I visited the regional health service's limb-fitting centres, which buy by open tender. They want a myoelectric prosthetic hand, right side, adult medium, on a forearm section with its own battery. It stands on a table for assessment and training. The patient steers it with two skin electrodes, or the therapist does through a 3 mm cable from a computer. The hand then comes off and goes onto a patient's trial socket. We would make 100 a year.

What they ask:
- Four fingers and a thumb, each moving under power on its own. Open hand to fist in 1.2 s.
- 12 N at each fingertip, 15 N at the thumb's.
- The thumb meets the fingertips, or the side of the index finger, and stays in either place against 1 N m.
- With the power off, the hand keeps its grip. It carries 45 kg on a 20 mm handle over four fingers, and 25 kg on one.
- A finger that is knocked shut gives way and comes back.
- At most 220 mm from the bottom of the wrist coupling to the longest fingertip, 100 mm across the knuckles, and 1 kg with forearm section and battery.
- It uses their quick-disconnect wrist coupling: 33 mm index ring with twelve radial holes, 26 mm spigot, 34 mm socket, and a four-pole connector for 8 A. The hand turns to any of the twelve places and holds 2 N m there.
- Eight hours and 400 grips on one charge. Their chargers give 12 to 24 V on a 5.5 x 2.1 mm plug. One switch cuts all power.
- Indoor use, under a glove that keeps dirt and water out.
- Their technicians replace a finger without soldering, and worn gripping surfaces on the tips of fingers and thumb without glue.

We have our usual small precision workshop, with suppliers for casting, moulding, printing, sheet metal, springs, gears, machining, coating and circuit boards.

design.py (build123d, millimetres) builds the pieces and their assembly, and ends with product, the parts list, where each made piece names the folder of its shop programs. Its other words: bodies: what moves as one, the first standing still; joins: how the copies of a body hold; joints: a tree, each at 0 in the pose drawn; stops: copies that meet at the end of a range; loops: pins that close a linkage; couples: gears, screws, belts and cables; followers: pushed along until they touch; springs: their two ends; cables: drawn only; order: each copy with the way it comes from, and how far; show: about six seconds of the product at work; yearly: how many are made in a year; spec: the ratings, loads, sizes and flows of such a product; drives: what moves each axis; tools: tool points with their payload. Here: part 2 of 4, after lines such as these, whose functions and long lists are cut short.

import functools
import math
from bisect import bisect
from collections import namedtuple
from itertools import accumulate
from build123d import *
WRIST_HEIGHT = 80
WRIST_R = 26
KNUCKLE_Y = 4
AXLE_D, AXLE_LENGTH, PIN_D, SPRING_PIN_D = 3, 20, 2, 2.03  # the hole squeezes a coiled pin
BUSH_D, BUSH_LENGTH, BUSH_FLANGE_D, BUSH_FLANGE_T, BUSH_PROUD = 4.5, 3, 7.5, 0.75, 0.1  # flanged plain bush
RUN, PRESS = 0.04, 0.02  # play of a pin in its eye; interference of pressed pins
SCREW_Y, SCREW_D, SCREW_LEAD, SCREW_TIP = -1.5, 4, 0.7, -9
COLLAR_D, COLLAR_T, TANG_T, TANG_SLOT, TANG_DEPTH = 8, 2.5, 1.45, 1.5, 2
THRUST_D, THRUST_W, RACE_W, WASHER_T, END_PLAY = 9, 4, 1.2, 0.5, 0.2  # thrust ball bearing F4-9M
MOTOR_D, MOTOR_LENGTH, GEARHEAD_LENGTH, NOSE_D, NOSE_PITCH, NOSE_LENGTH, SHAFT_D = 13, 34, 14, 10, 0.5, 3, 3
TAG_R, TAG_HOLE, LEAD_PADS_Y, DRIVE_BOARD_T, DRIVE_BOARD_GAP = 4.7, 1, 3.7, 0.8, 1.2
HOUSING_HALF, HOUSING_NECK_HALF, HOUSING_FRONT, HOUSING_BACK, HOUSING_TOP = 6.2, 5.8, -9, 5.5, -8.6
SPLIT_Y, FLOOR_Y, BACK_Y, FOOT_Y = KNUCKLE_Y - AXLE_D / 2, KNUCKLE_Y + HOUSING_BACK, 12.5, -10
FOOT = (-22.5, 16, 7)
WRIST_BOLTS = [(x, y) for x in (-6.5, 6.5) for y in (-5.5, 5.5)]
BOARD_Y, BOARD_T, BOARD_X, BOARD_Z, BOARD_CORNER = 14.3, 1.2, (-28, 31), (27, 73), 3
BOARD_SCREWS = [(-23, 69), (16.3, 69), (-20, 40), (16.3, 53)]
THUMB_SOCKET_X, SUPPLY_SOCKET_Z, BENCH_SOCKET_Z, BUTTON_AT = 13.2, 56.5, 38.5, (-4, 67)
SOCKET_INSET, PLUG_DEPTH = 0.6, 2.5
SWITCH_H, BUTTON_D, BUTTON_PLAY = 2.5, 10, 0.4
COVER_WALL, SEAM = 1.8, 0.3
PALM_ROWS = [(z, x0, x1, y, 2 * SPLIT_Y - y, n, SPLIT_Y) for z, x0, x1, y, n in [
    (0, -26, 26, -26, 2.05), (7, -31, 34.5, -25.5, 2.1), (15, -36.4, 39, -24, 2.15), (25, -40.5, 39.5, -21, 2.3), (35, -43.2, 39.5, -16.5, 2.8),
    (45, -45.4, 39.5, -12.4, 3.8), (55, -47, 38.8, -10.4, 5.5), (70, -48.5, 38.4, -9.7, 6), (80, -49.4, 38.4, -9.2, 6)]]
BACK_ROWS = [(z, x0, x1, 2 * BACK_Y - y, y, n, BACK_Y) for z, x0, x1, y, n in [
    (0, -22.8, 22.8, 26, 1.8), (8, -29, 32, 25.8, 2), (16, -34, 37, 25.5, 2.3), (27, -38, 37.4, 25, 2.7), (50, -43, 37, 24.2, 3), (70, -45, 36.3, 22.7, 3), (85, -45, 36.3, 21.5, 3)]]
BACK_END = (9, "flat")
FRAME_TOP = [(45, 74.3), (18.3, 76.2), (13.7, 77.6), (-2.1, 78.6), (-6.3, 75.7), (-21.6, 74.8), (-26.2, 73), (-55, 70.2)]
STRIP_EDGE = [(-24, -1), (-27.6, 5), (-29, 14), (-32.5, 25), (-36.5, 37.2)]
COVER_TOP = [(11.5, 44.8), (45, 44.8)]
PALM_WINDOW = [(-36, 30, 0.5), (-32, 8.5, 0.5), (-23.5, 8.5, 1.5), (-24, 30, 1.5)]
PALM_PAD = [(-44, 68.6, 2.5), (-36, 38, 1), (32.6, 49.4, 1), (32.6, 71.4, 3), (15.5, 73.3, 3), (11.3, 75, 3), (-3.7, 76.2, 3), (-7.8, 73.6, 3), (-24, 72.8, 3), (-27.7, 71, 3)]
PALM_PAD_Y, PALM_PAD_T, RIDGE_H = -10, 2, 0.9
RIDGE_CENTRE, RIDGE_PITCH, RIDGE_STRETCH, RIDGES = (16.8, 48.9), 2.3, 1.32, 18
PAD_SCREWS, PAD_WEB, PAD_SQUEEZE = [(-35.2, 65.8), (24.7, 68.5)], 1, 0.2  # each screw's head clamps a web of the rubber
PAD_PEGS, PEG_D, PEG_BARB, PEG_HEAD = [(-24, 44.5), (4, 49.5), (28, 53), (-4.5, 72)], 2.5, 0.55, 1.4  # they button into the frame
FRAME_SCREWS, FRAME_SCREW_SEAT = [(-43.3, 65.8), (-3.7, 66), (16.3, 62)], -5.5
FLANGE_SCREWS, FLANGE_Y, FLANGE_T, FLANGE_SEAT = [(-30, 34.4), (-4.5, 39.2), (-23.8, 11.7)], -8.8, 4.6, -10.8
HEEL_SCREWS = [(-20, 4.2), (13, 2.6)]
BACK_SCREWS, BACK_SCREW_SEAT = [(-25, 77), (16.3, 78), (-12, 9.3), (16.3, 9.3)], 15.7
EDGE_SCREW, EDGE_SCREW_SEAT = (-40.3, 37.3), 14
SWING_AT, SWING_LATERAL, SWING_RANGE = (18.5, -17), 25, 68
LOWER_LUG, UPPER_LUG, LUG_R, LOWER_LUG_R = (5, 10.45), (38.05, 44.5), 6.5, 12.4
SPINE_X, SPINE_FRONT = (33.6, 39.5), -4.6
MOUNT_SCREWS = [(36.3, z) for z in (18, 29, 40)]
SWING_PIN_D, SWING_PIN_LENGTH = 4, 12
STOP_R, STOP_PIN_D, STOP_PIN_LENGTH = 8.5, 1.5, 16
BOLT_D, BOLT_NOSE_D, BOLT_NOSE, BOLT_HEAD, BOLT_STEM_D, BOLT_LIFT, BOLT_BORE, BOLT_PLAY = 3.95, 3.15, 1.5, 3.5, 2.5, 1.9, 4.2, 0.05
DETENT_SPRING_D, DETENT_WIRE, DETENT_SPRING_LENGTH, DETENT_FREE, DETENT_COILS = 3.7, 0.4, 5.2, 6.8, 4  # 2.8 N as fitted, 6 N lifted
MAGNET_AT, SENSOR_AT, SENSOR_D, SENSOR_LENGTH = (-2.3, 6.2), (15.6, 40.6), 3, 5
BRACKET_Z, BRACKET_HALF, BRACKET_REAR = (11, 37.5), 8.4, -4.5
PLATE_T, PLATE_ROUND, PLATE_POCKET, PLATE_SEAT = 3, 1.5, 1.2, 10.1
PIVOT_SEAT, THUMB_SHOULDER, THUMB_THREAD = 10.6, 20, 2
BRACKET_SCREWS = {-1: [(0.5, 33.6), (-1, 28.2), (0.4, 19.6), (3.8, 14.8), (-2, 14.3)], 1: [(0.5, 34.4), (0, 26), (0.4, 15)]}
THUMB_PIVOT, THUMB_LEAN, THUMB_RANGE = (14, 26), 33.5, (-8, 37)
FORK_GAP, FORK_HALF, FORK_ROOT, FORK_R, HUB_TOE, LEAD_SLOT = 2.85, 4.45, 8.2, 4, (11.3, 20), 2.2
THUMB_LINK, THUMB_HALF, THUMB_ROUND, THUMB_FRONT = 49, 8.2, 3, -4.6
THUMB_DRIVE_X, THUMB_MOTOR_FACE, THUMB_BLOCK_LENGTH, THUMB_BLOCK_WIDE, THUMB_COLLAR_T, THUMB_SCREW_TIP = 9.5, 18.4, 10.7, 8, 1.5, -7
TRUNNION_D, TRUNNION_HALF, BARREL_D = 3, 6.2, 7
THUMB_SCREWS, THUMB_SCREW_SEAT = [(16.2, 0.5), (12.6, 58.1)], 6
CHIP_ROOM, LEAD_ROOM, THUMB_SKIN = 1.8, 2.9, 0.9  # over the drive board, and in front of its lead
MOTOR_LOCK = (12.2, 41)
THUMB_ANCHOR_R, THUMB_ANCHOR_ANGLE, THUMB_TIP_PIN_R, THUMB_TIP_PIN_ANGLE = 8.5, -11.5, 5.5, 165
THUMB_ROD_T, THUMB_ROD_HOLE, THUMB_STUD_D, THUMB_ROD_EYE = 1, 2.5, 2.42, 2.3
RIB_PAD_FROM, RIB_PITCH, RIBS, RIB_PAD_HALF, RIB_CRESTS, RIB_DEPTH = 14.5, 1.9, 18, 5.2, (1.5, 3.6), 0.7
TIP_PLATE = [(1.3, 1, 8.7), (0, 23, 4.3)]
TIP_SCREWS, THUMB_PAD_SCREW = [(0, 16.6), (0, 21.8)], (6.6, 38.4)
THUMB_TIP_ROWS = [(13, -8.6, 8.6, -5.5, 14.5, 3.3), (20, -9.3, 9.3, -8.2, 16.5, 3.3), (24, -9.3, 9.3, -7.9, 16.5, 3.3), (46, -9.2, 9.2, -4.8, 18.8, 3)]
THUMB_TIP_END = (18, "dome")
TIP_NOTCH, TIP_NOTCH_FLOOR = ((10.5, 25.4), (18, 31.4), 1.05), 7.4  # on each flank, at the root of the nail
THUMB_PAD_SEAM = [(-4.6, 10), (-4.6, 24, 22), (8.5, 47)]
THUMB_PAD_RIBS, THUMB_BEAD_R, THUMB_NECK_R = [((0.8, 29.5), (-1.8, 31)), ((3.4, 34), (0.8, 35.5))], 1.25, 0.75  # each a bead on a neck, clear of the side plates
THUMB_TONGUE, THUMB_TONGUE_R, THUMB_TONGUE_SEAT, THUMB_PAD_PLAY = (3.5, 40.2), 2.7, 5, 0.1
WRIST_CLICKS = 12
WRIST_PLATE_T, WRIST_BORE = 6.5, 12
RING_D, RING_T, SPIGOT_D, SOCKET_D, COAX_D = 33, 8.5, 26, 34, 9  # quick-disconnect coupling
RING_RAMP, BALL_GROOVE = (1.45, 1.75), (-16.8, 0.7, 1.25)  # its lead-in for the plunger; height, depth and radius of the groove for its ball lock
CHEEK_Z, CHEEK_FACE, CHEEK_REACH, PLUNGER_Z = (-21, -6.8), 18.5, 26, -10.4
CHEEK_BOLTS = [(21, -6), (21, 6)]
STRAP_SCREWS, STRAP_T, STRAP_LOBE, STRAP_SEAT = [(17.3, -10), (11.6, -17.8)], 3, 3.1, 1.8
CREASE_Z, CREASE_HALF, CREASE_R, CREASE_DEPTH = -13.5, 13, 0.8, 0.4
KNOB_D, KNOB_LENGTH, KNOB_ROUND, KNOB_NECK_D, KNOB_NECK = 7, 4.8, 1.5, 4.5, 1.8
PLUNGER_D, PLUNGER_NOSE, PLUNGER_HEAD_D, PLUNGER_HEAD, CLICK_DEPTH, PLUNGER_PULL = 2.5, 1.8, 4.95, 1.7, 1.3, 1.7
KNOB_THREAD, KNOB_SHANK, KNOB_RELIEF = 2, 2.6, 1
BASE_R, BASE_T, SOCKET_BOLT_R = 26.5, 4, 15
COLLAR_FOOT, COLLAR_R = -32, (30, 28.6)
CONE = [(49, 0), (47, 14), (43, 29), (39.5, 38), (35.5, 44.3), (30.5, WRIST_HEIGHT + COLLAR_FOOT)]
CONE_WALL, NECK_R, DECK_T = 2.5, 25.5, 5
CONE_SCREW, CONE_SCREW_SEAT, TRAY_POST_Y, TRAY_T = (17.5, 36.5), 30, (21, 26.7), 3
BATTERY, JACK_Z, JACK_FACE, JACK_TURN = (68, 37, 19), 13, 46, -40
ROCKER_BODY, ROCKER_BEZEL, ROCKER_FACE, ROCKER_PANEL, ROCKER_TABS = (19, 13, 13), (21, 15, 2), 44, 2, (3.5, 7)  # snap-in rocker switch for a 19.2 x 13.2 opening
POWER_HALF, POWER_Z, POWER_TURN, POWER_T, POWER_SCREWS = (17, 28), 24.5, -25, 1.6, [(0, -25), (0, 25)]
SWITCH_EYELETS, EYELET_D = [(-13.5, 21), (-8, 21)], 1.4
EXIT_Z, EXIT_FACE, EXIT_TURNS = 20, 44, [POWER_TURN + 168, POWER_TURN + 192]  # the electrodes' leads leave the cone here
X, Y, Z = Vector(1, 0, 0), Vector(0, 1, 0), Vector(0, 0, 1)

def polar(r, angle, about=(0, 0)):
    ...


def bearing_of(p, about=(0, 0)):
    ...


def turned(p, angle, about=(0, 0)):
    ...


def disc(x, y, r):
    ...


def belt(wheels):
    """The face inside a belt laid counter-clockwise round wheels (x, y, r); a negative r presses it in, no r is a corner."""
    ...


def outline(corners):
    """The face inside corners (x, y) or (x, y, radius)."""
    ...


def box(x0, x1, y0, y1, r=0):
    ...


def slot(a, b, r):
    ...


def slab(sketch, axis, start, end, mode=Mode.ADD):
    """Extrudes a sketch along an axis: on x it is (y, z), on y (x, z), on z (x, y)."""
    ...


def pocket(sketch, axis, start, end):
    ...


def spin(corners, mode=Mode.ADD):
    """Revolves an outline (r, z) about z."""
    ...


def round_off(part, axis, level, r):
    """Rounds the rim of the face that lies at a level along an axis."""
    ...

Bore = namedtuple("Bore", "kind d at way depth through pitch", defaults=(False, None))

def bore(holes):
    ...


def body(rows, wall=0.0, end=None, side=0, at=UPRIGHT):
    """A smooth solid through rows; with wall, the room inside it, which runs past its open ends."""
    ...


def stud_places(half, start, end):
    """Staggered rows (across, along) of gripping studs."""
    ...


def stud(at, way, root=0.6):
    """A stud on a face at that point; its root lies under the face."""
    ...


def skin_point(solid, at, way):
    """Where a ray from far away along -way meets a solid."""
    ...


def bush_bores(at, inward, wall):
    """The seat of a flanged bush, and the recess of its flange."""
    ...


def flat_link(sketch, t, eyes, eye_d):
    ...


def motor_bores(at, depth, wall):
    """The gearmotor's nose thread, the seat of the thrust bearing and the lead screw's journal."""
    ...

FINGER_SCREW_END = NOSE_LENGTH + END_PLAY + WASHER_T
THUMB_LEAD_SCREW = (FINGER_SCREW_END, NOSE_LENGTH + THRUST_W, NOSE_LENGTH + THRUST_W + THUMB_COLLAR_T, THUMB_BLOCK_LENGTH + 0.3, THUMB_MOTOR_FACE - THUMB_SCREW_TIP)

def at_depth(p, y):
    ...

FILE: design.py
# ================================================================ covers
def palm_zone():
    """What the palm frame takes of the palm's shell: its top, and the strip down the little finger's edge."""
    return outline([*FRAME_TOP, (-55, -1), *STRIP_EDGE, *COVER_TOP])


@functools.cache
def palm_skin():
    return body(PALM_ROWS, side=-1)


@functools.cache
def palm_room():
    return body(PALM_ROWS, COVER_WALL, side=-1)


def prism(sketch, axis, start, end):
    with BuildPart() as piece:
        slab(sketch, axis, start, end)
    return piece.part


def screw_seats(places, seat, way, head=4.3, d=2.3):
    """Counterbore and clearance hole of cover screws that point along y."""
    return [Bore(kind, size, Vector(at_depth(p, seat)) - way * lift, way, 20, True) for p in places for kind, size, lift in (("seat", head, 20), ("drill", d, 0))]


PAD_FLOOR = PALM_PAD_Y + COVER_WALL + 1


def make_palm_frame():
    seat = outline(PALM_PAD)
    with BuildPart() as frame:
        add(palm_skin() - palm_room())
        slab(palm_zone(), "y", -30, SPLIT_Y + 1, Mode.INTERSECT)
        slab(offset(seat, 0.4, mode=Mode.PRIVATE), "y", PALM_PAD_Y, PAD_FLOOR)
        for p in FRAME_SCREWS:
            slab(disc(*p, 2.9), "y", FRAME_SCREW_SEAT - 1.5, SPLIT_Y)
        for p in FRAME_SCREWS[1:] + PAD_SCREWS:
            slab(disc(*p, 3), "y", PAD_FLOOR, HOUSING_FRONT + KNUCKLE_Y - 0.5)
        for p, (dx, dz) in zip(FLANGE_SCREWS, [(1, 8), (1, 8), (-5.2, 1.5)]):  # tabs for the palm cover
            slab(slot(p, (p[0] + dx, p[1] + dz), 2.8), "y", FLANGE_Y, FLANGE_Y + FLANGE_T)
        pocket(offset(seat, 0.1, mode=Mode.PRIVATE), "y", -30, PALM_PAD_Y)
        bore(screw_seats(FRAME_SCREWS, FRAME_SCREW_SEAT, Y))
        bore([Bore("drill", 1.7, at_depth(p, -12), Y, 8, True) for p in PAD_SCREWS + FLANGE_SCREWS])
        bore([Bore("drill", PEG_D + 0.1, at_depth(p, PALM_PAD_Y), Y, PAD_FLOOR - PALM_PAD_Y, True) for p in PAD_PEGS])
    return frame.part


def make_palm_cover():
    (x, y), (outer_heel, (heel_x, heel_z)) = SWING_AT, HEEL_SCREWS
    sweep_r = math.hypot(BRACKET_REAR + 0.5, BRACKET_HALF + PLATE_T) + 0.6
    low, high = LOWER_LUG[1] + SEAM, UPPER_LUG[0] - SEAM
    liner = disc(x, y, sweep_r + 1.2) + box(x - sweep_r - 0.6, SPINE_X[0] - SEAM, -40, y) + box(x, SPINE_X[0] - SEAM, y, SPINE_FRONT - 0.2)
    bay = disc(x, y, sweep_r) + box(x - sweep_r + 0.6, 50, -40, y) + box(x, 50, y, SPINE_FRONT - 1.4)
    zone = outline([(STRIP_EDGE[0][0] + SEAM, -1), (45, -1), *((p[0], p[1] - SEAM) for p in COVER_TOP[::-1]), *((p[0] + SEAM, p[1] - SEAM * (p is STRIP_EDGE[-1])) for p in STRIP_EDGE[:0:-1])])
    with BuildPart() as cover:
        add(palm_skin() - palm_room())
        add(palm_skin() & prism(liner, "z", low - 1.2, high + 1.2))  # wall behind the thumb's bracket
        for p in FLANGE_SCREWS:
            add(palm_skin() & prism(disc(*p, 3.4), "y", -30, FLANGE_Y))
        for boss in (slot(outer_heel, (outer_heel[0], -3), 3.2), box(heel_x - 3.4, heel_x + 3.4, -3, LOWER_LUG[0] + 1.2)):
            add(palm_skin() & prism(boss, "y", -30, FOOT_Y))
        slab(zone, "y", -30, SPLIT_Y + 1, Mode.INTERSECT)
        pocket(bay, "z", low, high)
        pocket(box(SPINE_X[0] - SEAM, 50, y, 5), "z", low, high)
        for z0, z1 in ((LOWER_LUG[0] - SEAM, low), (high, UPPER_LUG[1] + SEAM)):
            pocket(box(x - LUG_R - SEAM, 50, -40, 5), "z", z0, z1)
        pocket(outline(PALM_WINDOW), "y", -30, SPLIT_Y)
        slab(disc(*FLANGE_SCREWS[-1], 3), "y", FLANGE_SEAT, FLANGE_Y)
        pocket(box(-40, -20, -5, 5), "z", -1, PALM_WINDOW[1][1])  # ends short of the frame's strip, with no feather edge
        pocket(box(FOOT[0] - SEAM, FOOT[1] + SEAM, -1, FOOT[2] + SEAM), "y", FOOT_Y, 5)
        bore(screw_seats(FLANGE_SCREWS, FLANGE_SEAT, Y, 4.8, 2.4) + screw_seats(HEEL_SCREWS, FOOT_Y - 2, Y))
        pocket(box(heel_x - 2.15, heel_x + 2.15, heel_z, LOWER_LUG[0] - SEAM), "y", -30, FOOT_Y - 2)  # this screw's well is open toward the lug
        pocket(box(x - LUG_R - SEAM, x + 3.5, THUMB_PIVOT[1], high + SEAM), "y", y, SPLIT_Y)  # an open notch: the thumb's leads go in with their plug on
    return cover.part


BENCH_CABLE_D, BENCH_CABLE_Y, GROMMET_X, GROMMET_D = 3, BOARD_Y + BOARD_T + 1.7, 36.4, 5.4
BUTTON_Y = BOARD_Y + BOARD_T + SWITCH_H


def make_back_cover():
    skin = body(BACK_ROWS, end=BACK_END, side=1)
    with BuildPart() as cover:
        add(skin - body(BACK_ROWS, COVER_WALL, end=BACK_END, side=1))
        for p in [*BACK_SCREWS, EDGE_SCREW]:
            add(skin & prism(disc(*p, 3.2), "y", BACK_Y - 1, 30))
        slab(disc(*EDGE_SCREW, 2.4), "y", BACK_Y, EDGE_SCREW_SEAT)
        add(skin & prism(disc(*BUTTON_AT, BUTTON_D / 2 + 2.5), "y", BUTTON_Y + 2 + BUTTON_PLAY, 30))
        slab(box(BACK_Y, BENCH_CABLE_Y + 4, BENCH_SOCKET_Z - 4.5, BENCH_SOCKET_Z + 4.5) + disc(BENCH_CABLE_Y, BENCH_SOCKET_Z, 1), "x", GROMMET_X - 1.6, GROMMET_X)
        pocket(box(BACK_Y - 1, 30, BENCH_SOCKET_Z - 4, BENCH_SOCKET_Z + 4), "x", GROMMET_X, 45)
        pocket(slot((BENCH_CABLE_Y, BENCH_SOCKET_Z), (0, BENCH_SOCKET_Z), GROMMET_D / 2), "x", 32, 45)
        pocket(disc(BENCH_CABLE_Y, BENCH_SOCKET_Z, 3.8), "x", 31, GROMMET_X - 1.6)
        bore(screw_seats(BACK_SCREWS, BACK_SCREW_SEAT, -Y) + screw_seats([EDGE_SCREW], EDGE_SCREW_SEAT, -Y))
        bore([Bore("drill", BUTTON_D + 0.4, at_depth(BUTTON_AT, 30), -Y, 15, True)])
    return cover.part


def make_button():
    with BuildPart() as button:
        spin([(0, 0), (1.6, 0), (1.6, 2.6), (BUTTON_D / 2 - 1.2, 2.6), (BUTTON_D / 2 - 1.2, 1), (BUTTON_D / 2 + 2, 1), (BUTTON_D / 2 + 2, 2), (BUTTON_D / 2, 2), (BUTTON_D / 2, 5.4, 1.2), (0, 5.4)])
    return button.part


def ridge_ring(k, swell, y):
    """One edge of the k-th groove of the palm pad."""
    r = (k + 0.5 + swell) * RIDGE_PITCH
    return Pos(RIDGE_CENTRE[0], y, RIDGE_CENTRE[1]) * (Plane.XZ * Face(Wire.make_ellipse(r * RIDGE_STRETCH, r)))


def make_palm_pad():
    top, root = PALM_PAD_Y - PALM_PAD_T - RIDGE_H, PALM_PAD_Y - PALM_PAD_T
    with BuildPart() as pad:
        slab(outline(PALM_PAD), "y", top, PALM_PAD_Y)
        for k in range(RIDGES):
            outer, inner = (loft([ridge_ring(k, way * 0.36, top - 0.1), ridge_ring(k, way * 0.08, root)], ruled=True, mode=Mode.PRIVATE) for way in (1, -1))
            add(outer - inner, mode=Mode.SUBTRACT)
        bore(screw_seats(PAD_SCREWS, PALM_PAD_Y - PAD_WEB, Y, 4.6))
        r, length = PEG_D / 2, PAD_FLOOR - PALM_PAD_Y
        peg = outline([(0, 0), (r, 0), (r, length), (r + PEG_BARB, length), (r - 0.4, length + PEG_HEAD), (0, length + PEG_HEAD)])
        for p in PAD_PEGS:
            revolve(Plane(origin=at_depth(p, PALM_PAD_Y), z_dir=Y) * (Plane.XZ * peg), Axis(at_depth(p, PALM_PAD_Y), Y))
    return pad.part


# ================================================================ thumb
def by_swing(r, angle):
    return polar(r, -angle, SWING_AT)


SWING_ENDS = (SWING_LATERAL, SWING_LATERAL + SWING_RANGE)
MOUNT_HOLES = [*(Bore("tap", 2.5, at_depth(p, SPLIT_Y), -Y, *((SPLIT_Y - SPINE_FRONT, True) if p[1] < UPPER_LUG[0] else (5.8, False))) for p in MOUNT_SCREWS),
               Bore("drill", SENSOR_D + 0.1, at_depth(SENSOR_AT, SPINE_FRONT), -Y, SENSOR_LENGTH),
               Bore("ream", SWING_PIN_D + 0.03, (*SWING_AT, LOWER_LUG[0]), Z, UPPER_LUG[1] - LOWER_LUG[0], True),
               *(Bore("seat", BOLT_NOSE_D + BOLT_PLAY, (*by_swing(STOP_R, a), LOWER_LUG[1]), -Z, BOLT_NOSE + 0.2) for a in SWING_ENDS)]


def stop_slot():
    r, (first, last) = STOP_PIN_D / 2 + 0.1, SWING_ENDS
    first, last = first + 0.5, last - 0.5
    return belt([(*by_swing(STOP_R, first), r), (*SWING_AT, r - STOP_R), (*by_swing(STOP_R, last), r), (*SWING_AT, STOP_R + r)])


def make_thumb_mount():
    (x0, x1), (x, y) = SPINE_X, SWING_AT
    spine = [(x1 - 1, SPINE_FRONT + 1, 1), (x1 - 1, SPLIT_Y - 1, 1), (x0, SPLIT_Y), (x0 - 3.1, SPINE_FRONT + 3.1, -3.1)]
    upper = belt([(x, y, LUG_R), (x + 14, y + 1.7, -5.2), *spine, (x - LUG_R + 2, SPINE_FRONT - 2, 2)])
    lower = belt([(x, y, LUG_R), (*by_swing(LOWER_LUG_R - 3.6, SWING_ENDS[1]), 3.6), (x, y, LOWER_LUG_R), *spine, (FOOT[1] + 3.4, SPINE_FRONT - 3, 3), (FOOT[1] - 0.7, FOOT_Y + 0.7, -1.05)])
    with BuildPart() as mount:
        slab(upper, "z", *UPPER_LUG)
        round_off(mount, "z", UPPER_LUG[1], 1)
        slab(lower & box(x0, x1, SPINE_FRONT, SPLIT_Y), "z", LOWER_LUG[1], UPPER_LUG[0])
        slab(lower, "z", *LOWER_LUG)
        pocket(stop_slot(), "z", *LOWER_LUG)
        bore(MOUNT_HOLES)
    return mount.part


FORK_ANGLE = sum(THUMB_RANGE) / 2 - THUMB_LEAN
BOLT_FOOT, BOLT_TOP = LOWER_LUG[1] - BOLT_NOSE, LOWER_LUG[1] + BOLT_HEAD
BOLT_ROOF = BOLT_TOP + DETENT_SPRING_LENGTH
HUB_LEAD = (FORK_GAP + LEAD_SLOT / 2, THUMB_PIVOT[1] + FORK_R + LEAD_SLOT / 2)
HUB_HOLES = [*(Bore("tap", 2, at_depth(p, side * BRACKET_HALF), Y * -side, 3.9) for side, places in BRACKET_SCREWS.items() for p in places),
             Bore("ream", AXLE_D, at_depth(THUMB_PIVOT, -FORK_HALF), Y, 2 * FORK_HALF, True),
             Bore("ream", SWING_PIN_D - PRESS, (0, 0, BRACKET_Z[0]), Z, BRACKET_Z[1] - BRACKET_Z[0], True),
             Bore("seat", round(BOLT_D + BOLT_PLAY, 2), (STOP_R, 0, BRACKET_Z[0]), Z, BOLT_ROOF - BRACKET_Z[0]),
             Bore("seat", 3.05, (*MAGNET_AT, BRACKET_Z[1]), -Z, 1)]


def make_thumb_hub():
    (low, high), (toe, toe_top), z = BRACKET_Z, HUB_TOE, THUMB_PIVOT[1]
    block = outline([(BRACKET_REAR, low, 1), (toe, low, 0.5), (toe, toe_top, 1), (FORK_ROOT, toe_top, 1.55), (FORK_ROOT, 22.2, 2), (6, 27, 3), (6, high, 1), (BRACKET_REAR, high, 1)])
    along = lambda r, side: turned((r, side), FORK_ANGLE, THUMB_PIVOT)
    fork = slot((4, z), THUMB_PIVOT, FORK_R) + slot(THUMB_PIVOT, along(8.2, 0), FORK_R) + box(4, toe, toe_top - 2, z)
    with BuildPart() as hub:
        slab(fork - slot(along(THUMB_DRIVE_X - 0.2, 0), along(20, 0), (TRUNNION_D + RUN) / 2), "y", -FORK_HALF, FORK_HALF)
        slab(block, "y", -BRACKET_HALF, BRACKET_HALF)
        pocket(box(toe, 40, 0, 40), "y", -FORK_GAP, FORK_GAP)
        pocket(box(-FORK_GAP, FORK_GAP, toe_top, 40, 2.55), "x", FORK_ROOT, toe)
        pocket(box(BRACKET_REAR, FORK_ROOT, z + FORK_R, z + FORK_R + LEAD_SLOT), "y", FORK_GAP, BRACKET_HALF)  # the lead is laid in here, and the back plate shuts it in
        bore(HUB_HOLES)
    return hub.part


BOLT_LENGTH = BOLT_ROOF - BOLT_LIFT - BOLT_FOOT
BOLT_PROFILE = [(0, 0), (BOLT_NOSE_D / 2 - 0.2, 0), (BOLT_NOSE_D / 2, 0.2), (BOLT_NOSE_D / 2, BOLT_NOSE), (BOLT_D / 2, BOLT_NOSE), (BOLT_D / 2, BOLT_NOSE + BOLT_HEAD),
                (BOLT_STEM_D / 2, BOLT_NOSE + BOLT_HEAD), (BOLT_STEM_D / 2, BOLT_LENGTH), (0, BOLT_LENGTH)]
BOLT_HOLE = Bore("seat", STOP_PIN_D + 0.05, (0, 0, 0), Z, BOLT_BORE)


def make_swing_bolt():
    """Its shoulder rests on the lower lug; its stem guides the spring and ends the lift."""
    with BuildPart() as bolt:
        spin(BOLT_PROFILE)
        bore([BOLT_HOLE])
    return bolt.part


THUMB_ANCHOR = polar(THUMB_ANCHOR_R, THUMB_ANCHOR_ANGLE, THUMB_PIVOT)
THUMB_END = turned((0, THUMB_LINK), -THUMB_LEAN, THUMB_PIVOT)
THUMB_TIP_PIN = polar(THUMB_TIP_PIN_R, THUMB_TIP_PIN_ANGLE)
THUMB_ROD_END = turned(THUMB_TIP_PIN, -THUMB_LEAN, THUMB_END)
THUMB_ROD_LENGTH = math.dist(THUMB_ANCHOR, THUMB_ROD_END)
PLATE_FACE = BRACKET_HALF + PLATE_T


def plate_holes(pivot, screws, side):
    """The front plate (side -1) takes the pivot screw's head, the back plate its thread."""
    inward = Y * -side
    holes = [Bore(kind, d, at_depth(p, side * y), inward, depth, True) for p in screws for kind, d, y, depth in (("seat", 4.2, PLATE_FACE, PLATE_FACE - PLATE_SEAT), ("drill", 2.2, PLATE_SEAT, PLATE_SEAT - BRACKET_HALF))]
    if side < 0:
        return holes + [Bore("seat", 7, at_depth(pivot, -PLATE_FACE), Y, PLATE_FACE - PIVOT_SEAT), Bore("ream", AXLE_D, at_depth(pivot, -PIVOT_SEAT), Y, PIVOT_SEAT - BRACKET_HALF, True)]
    return holes + [Bore("seat", AXLE_D, at_depth(pivot, BRACKET_HALF), Y, THUMB_SHOULDER - PIVOT_SEAT - BRACKET_HALF), Bore("tap", 2, at_depth(pivot, BRACKET_HALF), Y, PLATE_T, True)]


def side_plate(face, room, pin, holes, side):
    """The thumb's rod lies in a pocket of the inner face, on a stud."""
    with BuildPart() as plate:
        slab(face, "y", side * BRACKET_HALF, side * PLATE_FACE)
        round_off(plate, "y", side * PLATE_FACE, PLATE_ROUND)
        pocket(room - disc(*pin, THUMB_STUD_D / 2), "y", side * BRACKET_HALF, side * (BRACKET_HALF + PLATE_POCKET))
        bore(holes)
    return plate.part


def bracket_plate(side):
    (x, z), (low, high), rear = THUMB_PIVOT, BRACKET_Z, BRACKET_REAR + 0.5
    face = belt([(rear + 2, low + 2, 2), (x - 3, low + 6, 6), (x + 1, z - 1, 9.5), (x + 1, high - 8.5, 8.5), (rear + 2, high - 2, 2)])
    room = belt([(*THUMB_ANCHOR, 3.6), (x + 25, z + 20, 1), (x - 3, z + 20, 1)])
    return side_plate(face, room, THUMB_ANCHOR, plate_holes(THUMB_PIVOT, BRACKET_SCREWS[side], side), side)


def tip_plate(side):
    room = belt([(*THUMB_TIP_PIN, 3.3), (-22, -3, 1), (-10, -16, 1), (5, -16, 1)])
    return side_plate(belt(TIP_PLATE), room, THUMB_TIP_PIN, plate_holes((0, 0), TIP_SCREWS, side), side)


def make_bracket_front_plate():
    return bracket_plate(-1)


def make_bracket_back_plate():
    return bracket_plate(1)


def make_tip_front_plate():
    return tip_plate(-1)


def make_tip_back_plate():
    return tip_plate(1)


def make_thumb_rod():
    face = belt([(0, 0, THUMB_ROD_EYE), (5.2, 5, -4), (5.2, THUMB_ROD_LENGTH - 5, -4), (0, THUMB_ROD_LENGTH, THUMB_ROD_EYE), (-5.2, THUMB_ROD_LENGTH - 5, -4), (-5.2, 5, -4)])
    return flat_link(face, THUMB_ROD_T, [(0, 0), (0, THUMB_ROD_LENGTH)], THUMB_ROD_HOLE)


THUMB_INNER, BLOCK_HALF = FORK_HALF + 0.15, MOTOR_D / 2


def thumb_half_holes(side):
    inward, face = Y * -side, side * THUMB_HALF
    holes = [*bush_bores((0, face, 0), inward, THUMB_HALF - THUMB_INNER), Bore("ream", AXLE_D + RUN, (0, face, THUMB_LINK), inward, THUMB_HALF - THUMB_INNER, True)]
    if side > 0:
        return holes + [Bore("tap", 2, at_depth(p, 0), Y, 5) for p in THUMB_SCREWS]
    holes += [Bore("tap", 3, at_depth(MOTOR_LOCK, face), Y, THUMB_HALF - BLOCK_HALF, True)]
    return holes + [Bore(kind, d, at_depth(p, -y), Y, depth, True) for p in THUMB_SCREWS for kind, d, y, depth in (("seat", 4.2, THUMB_HALF, THUMB_HALF - THUMB_SCREW_SEAT), ("drill", 2.2, THUMB_SCREW_SEAT, THUMB_SCREW_SEAT))]


THUMB_BOARD = THUMB_MOTOR_FACE + MOTOR_LENGTH + DRIVE_BOARD_GAP + DRIVE_BOARD_T


def thumb_outline():
    return belt([(0, 0, 5.4), (12, -4.6, 4.2), (16, 0.5, 4.2), (13.2, 56.6, 4.6), (THUMB_FRONT + 8, THUMB_LINK + 1.5, 8), (0, THUMB_LINK, 5.4), (THUMB_FRONT - 6, THUMB_LINK - 5, -6), (THUMB_FRONT - 6, 4.4, -6)])


def thumb_half(side):
    """The drive block lies half in each, and lines the two up."""
    block_from, board_end, lead_end, front = THUMB_MOTOR_FACE - THUMB_BLOCK_LENGTH, THUMB_BOARD + CHIP_ROOM, THUMB_BOARD + LEAD_ROOM, THUMB_FRONT + THUMB_SKIN
    x0, x1, wide = THUMB_DRIVE_X - BLOCK_HALF, THUMB_DRIVE_X + BLOCK_HALF, THUMB_BLOCK_WIDE + 0.03
    mouth = outline([(-9, -12), (6, -12), (6, -7.4, 1.05), (14.1, -7.4, 2), (14.1, block_from, 1), (-9, block_from)])
    cavity = outline([(front, 5), (x0, 5), (x0, THUMB_LINK), (THUMB_DRIVE_X - 2, THUMB_LINK), (THUMB_DRIVE_X - 2, lead_end, 1.55), (front, lead_end, 7.1)])
    with BuildPart() as half:
        slab(thumb_outline(), "y", 0, side * THUMB_HALF)
        round_off(half, "y", side * THUMB_HALF, THUMB_ROUND)
        pocket(mouth, "y", 0, side * THUMB_INNER)
        pocket(cavity, "y", 0, side * THUMB_INNER)
        pocket(box(THUMB_DRIVE_X - wide, THUMB_DRIVE_X + wide, block_from - 0.03, THUMB_MOTOR_FACE + 0.03, 1.05), "y", 0, side * BLOCK_HALF)
        pocket(box(x0 - 0.1, x1 + 0.1, THUMB_MOTOR_FACE - 3, board_end, 1.55), "y", 0, side * BLOCK_HALF)
        pocket(slot((THUMB_DRIVE_X, -4.2), (THUMB_DRIVE_X, 4.2), (TRUNNION_D + RUN) / 2), "y", 0, side * (TRUNNION_HALF + 0.15))
        bore(thumb_half_holes(side))
    return half.part


def make_thumb_front_half():
    return thumb_half(-1)


def make_thumb_back_half():
    return thumb_half(1)


BLOCK_SEAT = THUMB_LEAD_SCREW[2] + WASHER_T + END_PLAY
BLOCK_HOLES = motor_bores((0, 0, 0), BLOCK_SEAT, THUMB_BLOCK_LENGTH - BLOCK_SEAT)


def make_thumb_drive_block():
    with BuildPart() as block:
        slab(box(-THUMB_BLOCK_WIDE, THUMB_BLOCK_WIDE, 0, THUMB_BLOCK_LENGTH, 1.2), "y", -BLOCK_HALF, BLOCK_HALF)
        bore(BLOCK_HOLES)
    return block.part


BARREL_HALF = FORK_GAP - 0.05
TRUNNION_HOLES = [Bore("tap", SCREW_D, (-BARREL_D / 2, 0, 0), X, BARREL_D, True, SCREW_LEAD)]
TRUNNION_PROFILE = [(0, 0), (BARREL_D / 2, 0), (BARREL_D / 2, BARREL_HALF), (TRUNNION_D / 2, BARREL_HALF), (TRUNNION_D / 2, TRUNNION_HALF - 0.3), (TRUNNION_D / 2 - 0.3, TRUNNION_HALF), (0, TRUNNION_HALF)]


def make_trunnion_nut():
    with BuildPart() as nut:
        spin(TRUNNION_PROFILE)
        mirror(about=Plane.XY)
        bore(TRUNNION_HOLES)
    return nut.part


@functools.cache
def thumb_tip_skin():
    return body([(z, x0, x1, y0, y1, n) for z, x0, x1, y0, y1, n in THUMB_TIP_ROWS], end=THUMB_TIP_END, at=Plane(origin=(0, 0, 0), x_dir=Z, z_dir=X))


def thumb_pad_zone():
    return outline([*THUMB_PAD_SEAM, (-15, 50), (-15, 10)])


def thumb_pad_rib(bead, root, play=0.0):
    """A rib of the pad; it slides sideways into an undercut groove of the tip."""
    return disc(*bead, THUMB_BEAD_R + play) + slot(bead, root, THUMB_NECK_R + play)


def thumb_pad_tongue(play=0.0):
    return slot(THUMB_PAD_SCREW, THUMB_TONGUE, THUMB_TONGUE_R + play)


# The thumb pad slides in from the side of its screw, which then pins the pad's tongue
THUMB_TIP_HOLES = [*(Bore("tap", 2, at_depth(p, side * BRACKET_HALF), Y * -side, 4) for p in TIP_SCREWS for side in (-1, 1)),
                   Bore("seat", 10, (8.5, 0, 13), Z, 17), Bore("tap", 1.6, at_depth(THUMB_PAD_SCREW, -THUMB_TONGUE_SEAT), Y, 5)]


def make_thumb_tip():
    with BuildPart() as tip:
        add(thumb_tip_skin())
        pocket(thumb_pad_zone(), "y", -12, 12)
        for bead, root in THUMB_PAD_RIBS:
            pocket(thumb_pad_rib(bead, root, THUMB_PAD_PLAY), "y", -12, 12)
        pocket(thumb_pad_tongue(THUMB_PAD_PLAY), "y", -12, -THUMB_TONGUE_SEAT)
        pocket(outline([(0, 12), (20, 12), (20, 16.2), (9, 16.2)]), "y", -12, 12)  # clears the body's end when the thumb is stretched
        for side in (-1, 1):
            pocket(belt([(x, z, r + 0.15) for x, z, r in TIP_PLATE]), "y", side * BRACKET_HALF, side * 12)
            pocket(slot(*TIP_NOTCH), "y", side * TIP_NOTCH_FLOOR, side * 12)
        bore(THUMB_TIP_HOLES)
    return tip.part


@functools.cache
def make_thumb_pad():
    skin = thumb_tip_skin()
    with BuildPart() as pad:
        add(skin)
        slab(thumb_pad_zone(), "y", -12, 12, Mode.INTERSECT)
        for bead, root in THUMB_PAD_RIBS:
            add(skin & prism(thumb_pad_rib(bead, root), "y", -12, 12))
        add(skin & prism(thumb_pad_tongue(), "y", -12, -THUMB_TONGUE_SEAT))
        bore(screw_seats([THUMB_PAD_SCREW], -THUMB_TONGUE_SEAT - PAD_WEB, Y, 3.4, 1.7))
        add([stud(skin_point(skin, (0, y, z), -X), -X) for y, z in stud_places(4, 18, 35)])
    return pad.part


def make_rib_pad():
    """Ribbed grip strip on the front of the thumb's body. It thickens toward the end joint, where it stands proud of the rods."""
    at = lambda k, sunk=0: (THUMB_FRONT + sunk - RIB_CRESTS[0] - (RIB_CRESTS[1] - RIB_CRESTS[0]) * k / RIBS, RIB_PAD_FROM + k * RIB_PITCH)
    ribs = [c for k in range(RIBS) for c in (at(k + 0.1, RIB_DEPTH), (*at(k + 0.25), 0.3), (*at(k + 0.75), 0.3), at(k + 0.9, RIB_DEPTH))]
    with BuildPart() as pad:
        slab(outline([(0, ribs[0][1]), *ribs, (0, ribs[-1][1])]) - thumb_outline(), "y", -RIB_PAD_HALF, RIB_PAD_HALF)
    return pad.part


# ================================================================ wrist and forearm
PILOT, PLATE_RECESS = 1, -2
PLATE_PROFILE = [(WRIST_BORE / 2, 0), (WRIST_R - 0.6, 0), (WRIST_R, -0.6), (WRIST_R, -2.6), (WRIST_R - 0.8, -2.6), (WRIST_R - 0.8, -3.8), (WRIST_R, -3.8), (WRIST_R, 0.6 - WRIST_PLATE_T), (WRIST_R - 0.6, -WRIST_PLATE_T),
                 (RING_D / 2 + 0.05, -WRIST_PLATE_T), (RING_D / 2 + 0.05, PILOT - WRIST_PLATE_T), (WRIST_BORE / 2, PILOT - WRIST_PLATE_T)]
PLATE_HOLES = [Bore("drill", 3.3, (*p, 0), -Z, WRIST_PLATE_T - PILOT, True) for p in WRIST_BOLTS]


def make_wrist_plate():
    with BuildPart() as plate:
        spin(PLATE_PROFILE)
        pocket(disc(0, 0, WRIST_R - 2.6) - disc(0, 0, RING_D / 2 + 1.6), "z", -WRIST_PLATE_T, PLATE_RECESS)  # lightens it
        bore(PLATE_HOLES)
    return plate.part


PLUNGER_TIP = RING_D / 2 - CLICK_DEPTH
PLUNGER_BACK = PLUNGER_TIP + PLUNGER_NOSE + PLUNGER_HEAD
SPRING_FLOOR, CHEEK_MOUTH = PLUNGER_BACK + DETENT_SPRING_LENGTH, RING_D / 2
CHEEK_HOLES = [*(Bore("tap", 2, (x, side * CHEEK_FACE, z), Y * -side, 3.9) for x, z in STRAP_SCREWS for side in (-1, 1)),
               *(Bore("tap", 3, (*p, CHEEK_Z[0]), Z, 6) for p in CHEEK_BOLTS),
               *(Bore(kind, round(d, 2), (CHEEK_MOUTH, 0, PLUNGER_Z), X, end - CHEEK_MOUTH, kind == "drill") for kind, d, end in (
                   ("seat", PLUNGER_HEAD_D + 0.05, PLUNGER_BACK + PLUNGER_PULL), ("seat", DETENT_SPRING_D + 0.2, SPRING_FLOOR), ("drill", PLUNGER_D + 0.05, CHEEK_REACH)))]


def make_wrist_cheek():
    low, high = CHEEK_Z
    plan = outline([(9, -CHEEK_FACE), (21, -CHEEK_FACE, 1.5), (CHEEK_REACH, -6, 12), (CHEEK_REACH, 6, 12), (21, CHEEK_FACE, 1.5), (9, CHEEK_FACE)])
    with BuildPart() as cheek:
        slab(plan - disc(0, 0, SOCKET_D / 2 + 0.05), "z", low, high)
        pocket(box(0, 14.6, -30, 30), "z", high - 5, high)
        bore(CHEEK_HOLES)
    return cheek.part


STRAP_HOLES = [Bore(kind, d, (side * x, -y, z), Y, depth, True) for x, z in STRAP_SCREWS for side in (-1, 1) for kind, d, y, depth in (("seat", 4.2, STRAP_T, STRAP_T - STRAP_SEAT), ("drill", 2.2, STRAP_SEAT, STRAP_SEAT))]


def make_wrist_strap():
    (x1, z1), (x2, z2) = STRAP_SCREWS
    right = [(x2 - STRAP_LOBE - 1.6, z2 - 0.2, -1.6), (x2, z2, STRAP_LOBE), (x1 + 1, z1 - 6.2, -3), (x1, z1, STRAP_LOBE)]
    with BuildPart() as strap:
        slab(belt([*right, (0, z1 + 34, -35), *((-x, z, r) for x, z, r in right[::-1])]), "y", -STRAP_T, 0)
        round_off(strap, "y", -STRAP_T, 1)
        pocket(slot((-CREASE_HALF, CREASE_Z), (CREASE_HALF, CREASE_Z), CREASE_R), "y", -STRAP_T, CREASE_DEPTH - STRAP_T)
        bore(STRAP_HOLES)
    return strap.part


KNOB_BORE = Bore("tap", KNOB_THREAD, (0, 0, 0), Z, KNOB_SHANK + 0.5)
KNOB_PROFILE = [(0, 0), (KNOB_NECK_D / 2, 0), (KNOB_NECK_D / 2, KNOB_NECK), (KNOB_D / 2, KNOB_NECK), (KNOB_D / 2, KNOB_LENGTH, KNOB_ROUND), (0, KNOB_LENGTH)]


def make_detent_knob():
    with BuildPart() as knob:
        spin(KNOB_PROFILE)
        bore([KNOB_BORE])
    return knob.part


PLUNGER_SHOULDER, PLUNGER_NECK = CHEEK_REACH - PLUNGER_TIP, KNOB_THREAD / 2 - 0.25
PLUNGER_LENGTH = PLUNGER_SHOULDER + KNOB_SHANK

PLUNGER_PROFILE = [(0, 0), (PLUNGER_D / 2 - 0.2, 0), (PLUNGER_D / 2, 0.2), (PLUNGER_D / 2, PLUNGER_NOSE), (PLUNGER_HEAD_D / 2, PLUNGER_NOSE), (PLUNGER_HEAD_D / 2, PLUNGER_NOSE + PLUNGER_HEAD),
                   (PLUNGER_D / 2, PLUNGER_NOSE + PLUNGER_HEAD), (PLUNGER_D / 2, PLUNGER_SHOULDER), (PLUNGER_NECK, PLUNGER_SHOULDER), (PLUNGER_NECK, PLUNGER_SHOULDER + KNOB_RELIEF),
                   (KNOB_THREAD / 2, PLUNGER_SHOULDER + KNOB_RELIEF), (KNOB_THREAD / 2, PLUNGER_LENGTH - 0.25), (PLUNGER_NECK, PLUNGER_LENGTH), (0, PLUNGER_LENGTH)]


def make_detent_plunger():
    with BuildPart() as plunger:
        spin(PLUNGER_PROFILE)
    return plunger.part


def make_detent_spring():
    r, length = DETENT_SPRING_D / 2, DETENT_SPRING_LENGTH
    with BuildPart() as spring:
        spin([(r - DETENT_WIRE, 0), (r, 0), (r, length), (r - DETENT_WIRE, length)])
    return spring.part


BASE_BOLTS = [(side * x, y) for x, y in CHEEK_BOLTS for side in (-1, 1)]
SOCKET_BOLTS = [polar(SOCKET_BOLT_R, a) for a in (90, 210, 330)]
BASE_PROFILE = [(WRIST_BORE / 2, 0), (BASE_R - 0.4, 0), (BASE_R, 0.4), (BASE_R, BASE_T - 0.4), (BASE_R - 0.4, BASE_T), (WRIST_BORE / 2, BASE_T)]
BASE_HOLES = [*(Bore("drill", 3.4, (*p, 0), Z, BASE_T, True) for p in BASE_BOLTS), *(Bore(kind, d, (*p, 0), Z, BASE_T, True) for p in SOCKET_BOLTS for kind, d in (("drill", 2.4), ("sink", 4.5)))]
DECK_Z = WRIST_HEIGHT + CHEEK_Z[0] - BASE_T


def make_socket_plate():
    with BuildPart() as plate:
        spin(BASE_PROFILE)
        bore(BASE_HOLES)
    return plate.part


def make_collar():
    foot, top, (r0, r1) = CONE[-1][1], DECK_Z + BASE_T, COLLAR_R
    with BuildPart() as collar:
        spin([(NECK_R + 0.3, foot), (r0, foot), (r0, foot + 5, 10), (r1, top, 0.6), (BASE_R + 0.3, top), (BASE_R + 0.3, DECK_Z), (NECK_R + 0.3, DECK_Z)])
        tab = outline([(BASE_R + 0.5, top - 1), (BASE_R + 0.5, top + 3.6, 0.8), (31, top + 3.6, 2.5), (31.6, foot + 4, 8), (33, foot - 1.2, 0.3), (30.7, foot + 0.1), (r1, foot + 0.1)])
        revolve(Rot(0, 0, -32) * (Plane.XZ * tab), Axis.Z, 50)
    return collar.part


def cone_outline(inset, top):
    wall = [(r - inset * (1 + 0.12 * k), z - inset * 0.12 * k) for k, (r, z) in enumerate(CONE)]
    return Face(Wire([Edge.make_spline([Vector(*p) for p in wall]), *Wire.make_polygon([wall[-1], (NECK_R - inset, wall[-1][1]), (NECK_R - inset, top), (0, top), (0, 0), wall[0]], close=False).edges()]))


def about_rocker(size, by=0):
    return box(-size[0] / 2 - by, size[0] / 2 + by, JACK_Z - size[1] / 2 - by, JACK_Z + size[1] / 2 + by)


def make_cone():
    x, z = CONE_SCREW
    with BuildPart() as skin:
        revolve(Plane.XZ * cone_outline(0, DECK_Z), Axis.Z)
    with BuildPart() as cone:
        add(skin.part)
        revolve(Plane.XZ * cone_outline(CONE_WALL, DECK_Z - DECK_T), Axis.Z, mode=Mode.SUBTRACT)
        for side in (-1, 1):
            add(skin.part & prism(disc(-side * x, z, 5), "y", side * TRAY_POST_Y[1], side * 45))
            bore(screw_seats([(-side * x, z)], side * CONE_SCREW_SEAT, Y * -side, 6.6, 3.2))
        jack = Rot(0, 0, JACK_TURN)  # seats of the charging socket and of the main switch
        add(jack * prism(disc(0, JACK_Z, 8), "y", JACK_FACE - 3, JACK_FACE))
        add([jack * prism(disc(0, JACK_Z, r), "y", start, 60) for r, start in ((6.5, JACK_FACE), (4.1, 40))], mode=Mode.SUBTRACT)
        add(skin.part & prism(about_rocker(ROCKER_BEZEL, 2), "y", ROCKER_FACE - ROCKER_PANEL, 60))
        pocket(about_rocker(ROCKER_BEZEL, 0.4), "y", ROCKER_FACE, 60)
        pocket(about_rocker(ROCKER_BODY, 0.1), "y", 36, 60)
        for turn in EXIT_TURNS:  # flat seats for the grommets of the electrodes' leads
            way_out = Rot(0, 0, turn)
            add(skin.part & (way_out * prism(disc(0, EXIT_Z, 5.5), "y", EXIT_FACE - 1.6, 60)))
            add([way_out * prism(disc(0, EXIT_Z, r), "y", start, end) for r, start, end in ((4, EXIT_FACE, 60), (GROMMET_D / 2, 36, 60), (3.9, 36, EXIT_FACE - 1.6))], mode=Mode.SUBTRACT)
        bore([Bore("drill", WRIST_BORE, (0, 0, DECK_Z), -Z, DECK_T, True)])
        for p in BASE_BOLTS:
            bore([Bore("drill", 3.4, (*p, DECK_Z), -Z, DECK_T, True), Bore("seat", 6, (*p, DECK_Z - DECK_T), -Z, 12)])
    return cone.part


def make_battery_tray():
    (length, width, height), (x, z) = BATTERY, CONE_SCREW
    with BuildPart() as tray:
        slab(disc(0, 0, CONE[0][0] - CONE_WALL - 0.7), "z", 0, TRAY_T)
        slab(box(-length / 2 - 2.4, length / 2 + 2.4, -width / 2 - 2.6, width / 2 + 2.6, 3) - box(-length / 2 - 0.4, length / 2 + 0.4, -width / 2 - 0.4, width / 2 + 0.4, 1), "z", TRAY_T, TRAY_T + 5)
        for side in (-1, 1):
            slab(belt([(-side * x - 7, 0), (-side * x + 7, 0), (-side * x, z, 4)]), "y", side * TRAY_POST_Y[0], side * TRAY_POST_Y[1])
            bore([Bore("drill", 2.3, (-side * x, side * TRAY_POST_Y[1], z), Y * -side, 6, True)])
        for p in POWER_SCREWS:
            slab(disc(*turned(p, POWER_TURN), 2.8), "z", TRAY_T, POWER_Z)
            bore([Bore("drill", 1.7, (*turned(p, POWER_TURN), POWER_Z), -Z, 7)])
    return tray.part


def make_power_board():
    x, y = POWER_HALF
    with BuildPart() as board:
        slab(box(-x, x, -y, y, BOARD_CORNER), "z", 0, POWER_T)
        bore([Bore("drill", d, (*p, 0), Z, POWER_T, True) for d, places in ((2.4, POWER_SCREWS), (EYELET_D, SWITCH_EYELETS)) for p in places])
    return board.part


def make_main_board():
    with BuildPart() as board:  # it lies face to the back of the hand: its x is the palm's -x, its y the palm's z
        slab(box(-BOARD_X[1], -BOARD_X[0], *BOARD_Z, BOARD_CORNER), "z", 0, BOARD_T)
        bore([Bore("drill", 2.2, (-x, z, 0), Z, BOARD_T, True) for x, z in BOARD_SCREWS])
    return board.part


# ================================================================ bought parts
PAN_HEADS = {1.6: (3.2, 1.3), 2: (4, 1.6), 2.2: (4.2, 1.8), 2.9: (5.6, 2.4)}
CAP_HEADS = {2.5: (4.5, 2), 3: (5.5, 2.5)}
SUNK_HEADS = {2: 4.48, 3: 6.72}


def shank(d, length):
    return [(0, -length), (0.38 * d, -length), (d / 2, 0.12 * d - length)]


def cross_recess(d, top):
    arm, w = 0.55 * d, 0.12 * d
    pocket(box(-arm, arm, -w, w) + box(-w, w, -arm, arm), "z", top - 0.45 * d, top)


def hex_socket(across, top, depth):
    pocket(outline([polar(across / math.sqrt(3), 60 * k) for k in range(6)]), "z", top - depth, top)


def pan_screw(d, length):
    across, high = PAN_HEADS[d]
    point = [(0, -length), (0.2, -length), (d / 2, 0.8 * d - length)] if d in (2.2, 2.9) else shank(d, length)
    with BuildPart() as screw:
        spin([*point, (d / 2, 0), (across / 2, 0), (across / 2, 0.45 * high), (0.3 * across, high), (0, high)])
        cross_recess(d, high)
    return screw.part


def cap_screw(d, length):
    across, key = CAP_HEADS[d]
    with BuildPart() as screw:
        spin([*shank(d, length), (d / 2, 0), (across / 2, 0), (across / 2, 0.9 * d), (across / 2 - 0.1 * d, d), (0, d)])
        hex_socket(key, d, 0.55 * d)
    return screw.part


def sunk_screw(d, length):
    with BuildPart() as screw:
        spin([*shank(d, length), (d / 2, (d - SUNK_HEADS[d]) / 2), (SUNK_HEADS[d] / 2, 0), (0, 0)])
        hex_socket(0.65 * d, 0, 0.44 * d)
    return screw.part


def set_screw(d, length):
    with BuildPart() as screw:
        spin([*shank(d, length), (d / 2, 0), (0, 0)])
        hex_socket(d / 2, 0, 1.2)
    return screw.part


def shoulder_screw(shoulder, d, thread, head_d, head_h):
    with BuildPart() as screw:
        spin([*shank(d, shoulder + thread), (d / 2, -shoulder), (AXLE_D / 2, -shoulder), (AXLE_D / 2, 0), (head_d / 2, 0), (head_d / 2, head_h, 0.5), (0, head_h)])
        hex_socket(2, head_h, 1.1)
    return screw.part


def dowel(d, length):
    with BuildPart() as pin:
        spin([(0, 0), (0.4 * d, 0), (d / 2, 0.1 * d), (d / 2, length - 0.1 * d), (0.4 * d, length), (0, length)])
    return pin.part


def ring(bore_d, outside, z0, z1):
    with BuildPart() as piece:
        spin([(bore_d / 2, z0), (outside / 2, z0), (outside / 2, z1), (bore_d / 2, z1)])
    return piece.part


def make_bush():
    """Its flange's face is z = 0."""
    r, flange = BUSH_D / 2 + PRESS, BUSH_FLANGE_D / 2
    with BuildPart() as bush:
        spin([((AXLE_D + RUN) / 2, 0), (flange, 0), (flange, -BUSH_FLANGE_T), (r, -BUSH_FLANGE_T), (r, 0.3 - BUSH_LENGTH), (r - 0.2, -BUSH_LENGTH), ((AXLE_D + RUN) / 2, -BUSH_LENGTH)])
    return bush.part


def make_gearmotor():
    """Its face is z = 0; the magnet of its encoder turns under the end cap."""
    r, seam = MOTOR_D / 2, -GEARHEAD_LENGTH
    with BuildPart() as motor:
        spin([(0, -MOTOR_LENGTH), (r - 0.3, -MOTOR_LENGTH), (r, 0.3 - MOTOR_LENGTH), (r, seam - 0.3), (r - 0.3, seam), (r, seam + 0.3), (r, -0.2), (r - 0.2, 0), (NOSE_D / 2, 0), (NOSE_D / 2, NOSE_LENGTH),
              (SHAFT_D / 2 + 0.02, NOSE_LENGTH), (SHAFT_D / 2 + 0.02, -5), (0, -5)])
        for x in (-TAG_R, TAG_R):
            slab(disc(x, 0, 0.9), "z", -MOTOR_LENGTH - DRIVE_BOARD_GAP, -MOTOR_LENGTH)
            slab(disc(x, 0, 0.45), "z", -MOTOR_LENGTH - DRIVE_BOARD_GAP - DRIVE_BOARD_T - 0.7, -MOTOR_LENGTH)
    return motor.part


def make_motor_shaft():
    with BuildPart() as shaft:
        slab(disc(0, 0, SHAFT_D / 2), "z", -4.95, FINGER_SCREW_END + TANG_DEPTH - 0.2)
        for side in (-1, 1):
            pocket(box(-2, 2, *sorted((side * TANG_T / 2, side * 2))), "z", FINGER_SCREW_END - 0.2, 10)
    return shaft.part


RING_TOP = PILOT - WRIST_PLATE_T
RING_FOOT = RING_TOP - RING_T
COAX_GRIP = 0.045  # interference on the radius of the connector's plastic bodies
PLUG_FOOT, WRIST_BOLT_SEAT, WRIST_BOLT_LENGTH = CHEEK_Z[0] + 1.2, -14, 20


def make_wrist_plug():
    """The hand's half of the quick-disconnect wrist: index ring and grooved spigot."""
    (ramp, ramp_high), (groove_z, groove_depth, groove_r) = RING_RAMP, BALL_GROOVE
    with BuildPart() as plug:
        spin([(COAX_D / 2, RING_TOP - 1), (COAX_D / 2 - 1, RING_TOP - 1), (COAX_D / 2 - 1, RING_TOP), (RING_D / 2, RING_TOP), (RING_D / 2, RING_FOOT + ramp_high), (RING_D / 2 - ramp, RING_FOOT),
              (SPIGOT_D / 2, RING_FOOT), (SPIGOT_D / 2, PLUG_FOOT + 0.5), (SPIGOT_D / 2 - 0.5, PLUG_FOOT), (COAX_D / 2, PLUG_FOOT)])
        revolve(Plane.XZ * disc(SPIGOT_D / 2 - groove_depth + groove_r, groove_z, groove_r), Axis.Z, mode=Mode.SUBTRACT)
        bore([Bore("seat", PLUNGER_D + 0.1, (*polar(RING_D / 2, a), PLUNGER_Z), -Vector(*polar(1, a)), CLICK_DEPTH + 0.5) for a in range(0, 360, 360 // WRIST_CLICKS)])
        for p in WRIST_BOLTS:
            bore([Bore("drill", 3.3, (*p, RING_TOP), -Z, 20, True), Bore("seat", 5.8, (*p, WRIST_BOLT_SEAT), -Z, 10)])
    return plug.part


def make_wrist_socket():
    """The forearm's half."""
    with BuildPart() as socket:
        spin([(SPIGOT_D / 2 + 0.03, CHEEK_Z[0]), (SOCKET_D / 2, CHEEK_Z[0]), (SOCKET_D / 2, RING_FOOT - 0.05), (SPIGOT_D / 2 + 0.03, RING_FOOT - 0.05)])
        bore([Bore("seat", 2, (*p, CHEEK_Z[0]), Z, 5) for p in SOCKET_BOLTS])
    return socket.part


def make_coax_jack():
    with BuildPart() as jack:
        spin([(0, RING_TOP - 1), (COAX_D / 2 + COAX_GRIP, RING_TOP - 1), (COAX_D / 2 + COAX_GRIP, PLUG_FOOT), (2.52, PLUG_FOOT), (2.52, RING_TOP - 5), (0, RING_TOP - 5)])
    return jack.part


def make_coax_pin():
    """Its flange takes the push when the hand goes on."""
    r, seat = WRIST_BORE / 2 + COAX_GRIP, CHEEK_Z[0]
    with BuildPart() as pin:
        spin([(0, seat - BASE_T), (r, seat - BASE_T), (r, seat), (r + 1, seat), (r + 1, seat + 0.8), (2.5, seat + 0.8), (2.5, RING_TOP - 6), (1.8, RING_TOP - 5.3), (0, RING_TOP - 5.3)])
    return pin.part


def make_battery():
    length, width, height = BATTERY
    with BuildPart() as pack:
        slab(box(-width / 2, width / 2, 0, height, 8), "x", -length / 2, length / 2)
    return pack.part


def make_charging_socket():
    with BuildPart() as jack:
        spin([(0, -13), (3.25, -13), (3.25, -8), (4, -8), (4, 0), (5, 0), (5, 2), (2.8, 2), (2.8, -6), (1, -6), (1, 1), (0, 1)])
    return jack.part


def make_main_switch():
    (width, height, depth), (tab_x, tab), behind = ROCKER_BODY, ROCKER_TABS, ROCKER_FACE - ROCKER_PANEL
    x, band, top = width / 2, (JACK_Z - 2.5, JACK_Z + 2.5), ROCKER_FACE + ROCKER_BEZEL[2]
    with BuildPart() as switch:
        slab(about_rocker(ROCKER_BODY), "y", ROCKER_FACE - depth, ROCKER_FACE)
        slab(about_rocker(ROCKER_BEZEL), "y", ROCKER_FACE, top)
        slab(outline([(-7, top), (7, top), (7, top + 3.5, 0.5), (0, top + 1.3), (-7, top + 0.8, 0.3)]), "z", JACK_Z - 4.5, JACK_Z + 4.5)
        for side in (-1, 1):
            pocket(box(side * (x - 2), side * x, behind - 8, ROCKER_FACE), "z", band[0] - 0.5, band[1] + 0.5)
            slab(outline([(side * a, b) for a, b in ((x - 0.8, behind - 8), (x, behind - 8), (x, behind - 3), (x + 0.6, behind), (x, behind), (x, behind + 1), (x - 0.8, behind + 1))]), "z", *band)
            slab(box(side * tab_x - 0.4, side * tab_x + 0.4, ROCKER_FACE - depth - tab, ROCKER_FACE - depth), "z", JACK_Z - 2.4, JACK_Z + 2.4)
    return switch.part


def make_socket_nut():
    with BuildPart() as nut:
        slab(outline([polar(13 / math.sqrt(3), 60 * k) for k in range(6)]) - disc(0, 0, 4), "z", 0, 4)
    return nut.part


def header(width, depth, height):
    """A side-entry socket with its keyed plug in it; the mouth is y = 0, the board z = 0."""
    with BuildPart() as socket:
        slab(box(-width / 2, width / 2, 0, depth), "z", 0, height)
        slab(box(1 - width / 2, width / 2 - 1, -PLUG_DEPTH, 0), "z", 0.4, height - 0.2)
        slab(box(0.2 - width / 2, width / 2 - 0.2, -PLUG_DEPTH, 0.8 - PLUG_DEPTH), "z", 0.4, height - 0.2)
    return socket.part


def make_switch():
    with BuildPart() as switch:
        slab(box(-2.1, 2.1, -1.6, 1.6), "z", 0, SWITCH_H - 1)
        slab(disc(0, 0, 1), "z", 0, SWITCH_H)
    return switch.part


def make_grommet():
    with BuildPart() as grommet:
        spin([(BENCH_CABLE_D / 2, -2.6), (3.6, -2.6), (3.6, -1.6), (GROMMET_D / 2, -1.6), (GROMMET_D / 2, 0), (3.6, 0), (2.4, 5), (BENCH_CABLE_D / 2, 5)])
    return grommet.part


def meet(p, rp, q, rq, side):
    """Where two circles cross, left (1) or right (-1) of the line from p to q."""
    d = math.dist(p, q)
    return polar(rp, bearing_of(q, p) + side * math.degrees(math.acos((rp * rp + d * d - rq * rq) / (2 * rp * d))), p)


Linkage = namedtuple("Linkage", "swing curl rod nut link crank tip_pin")
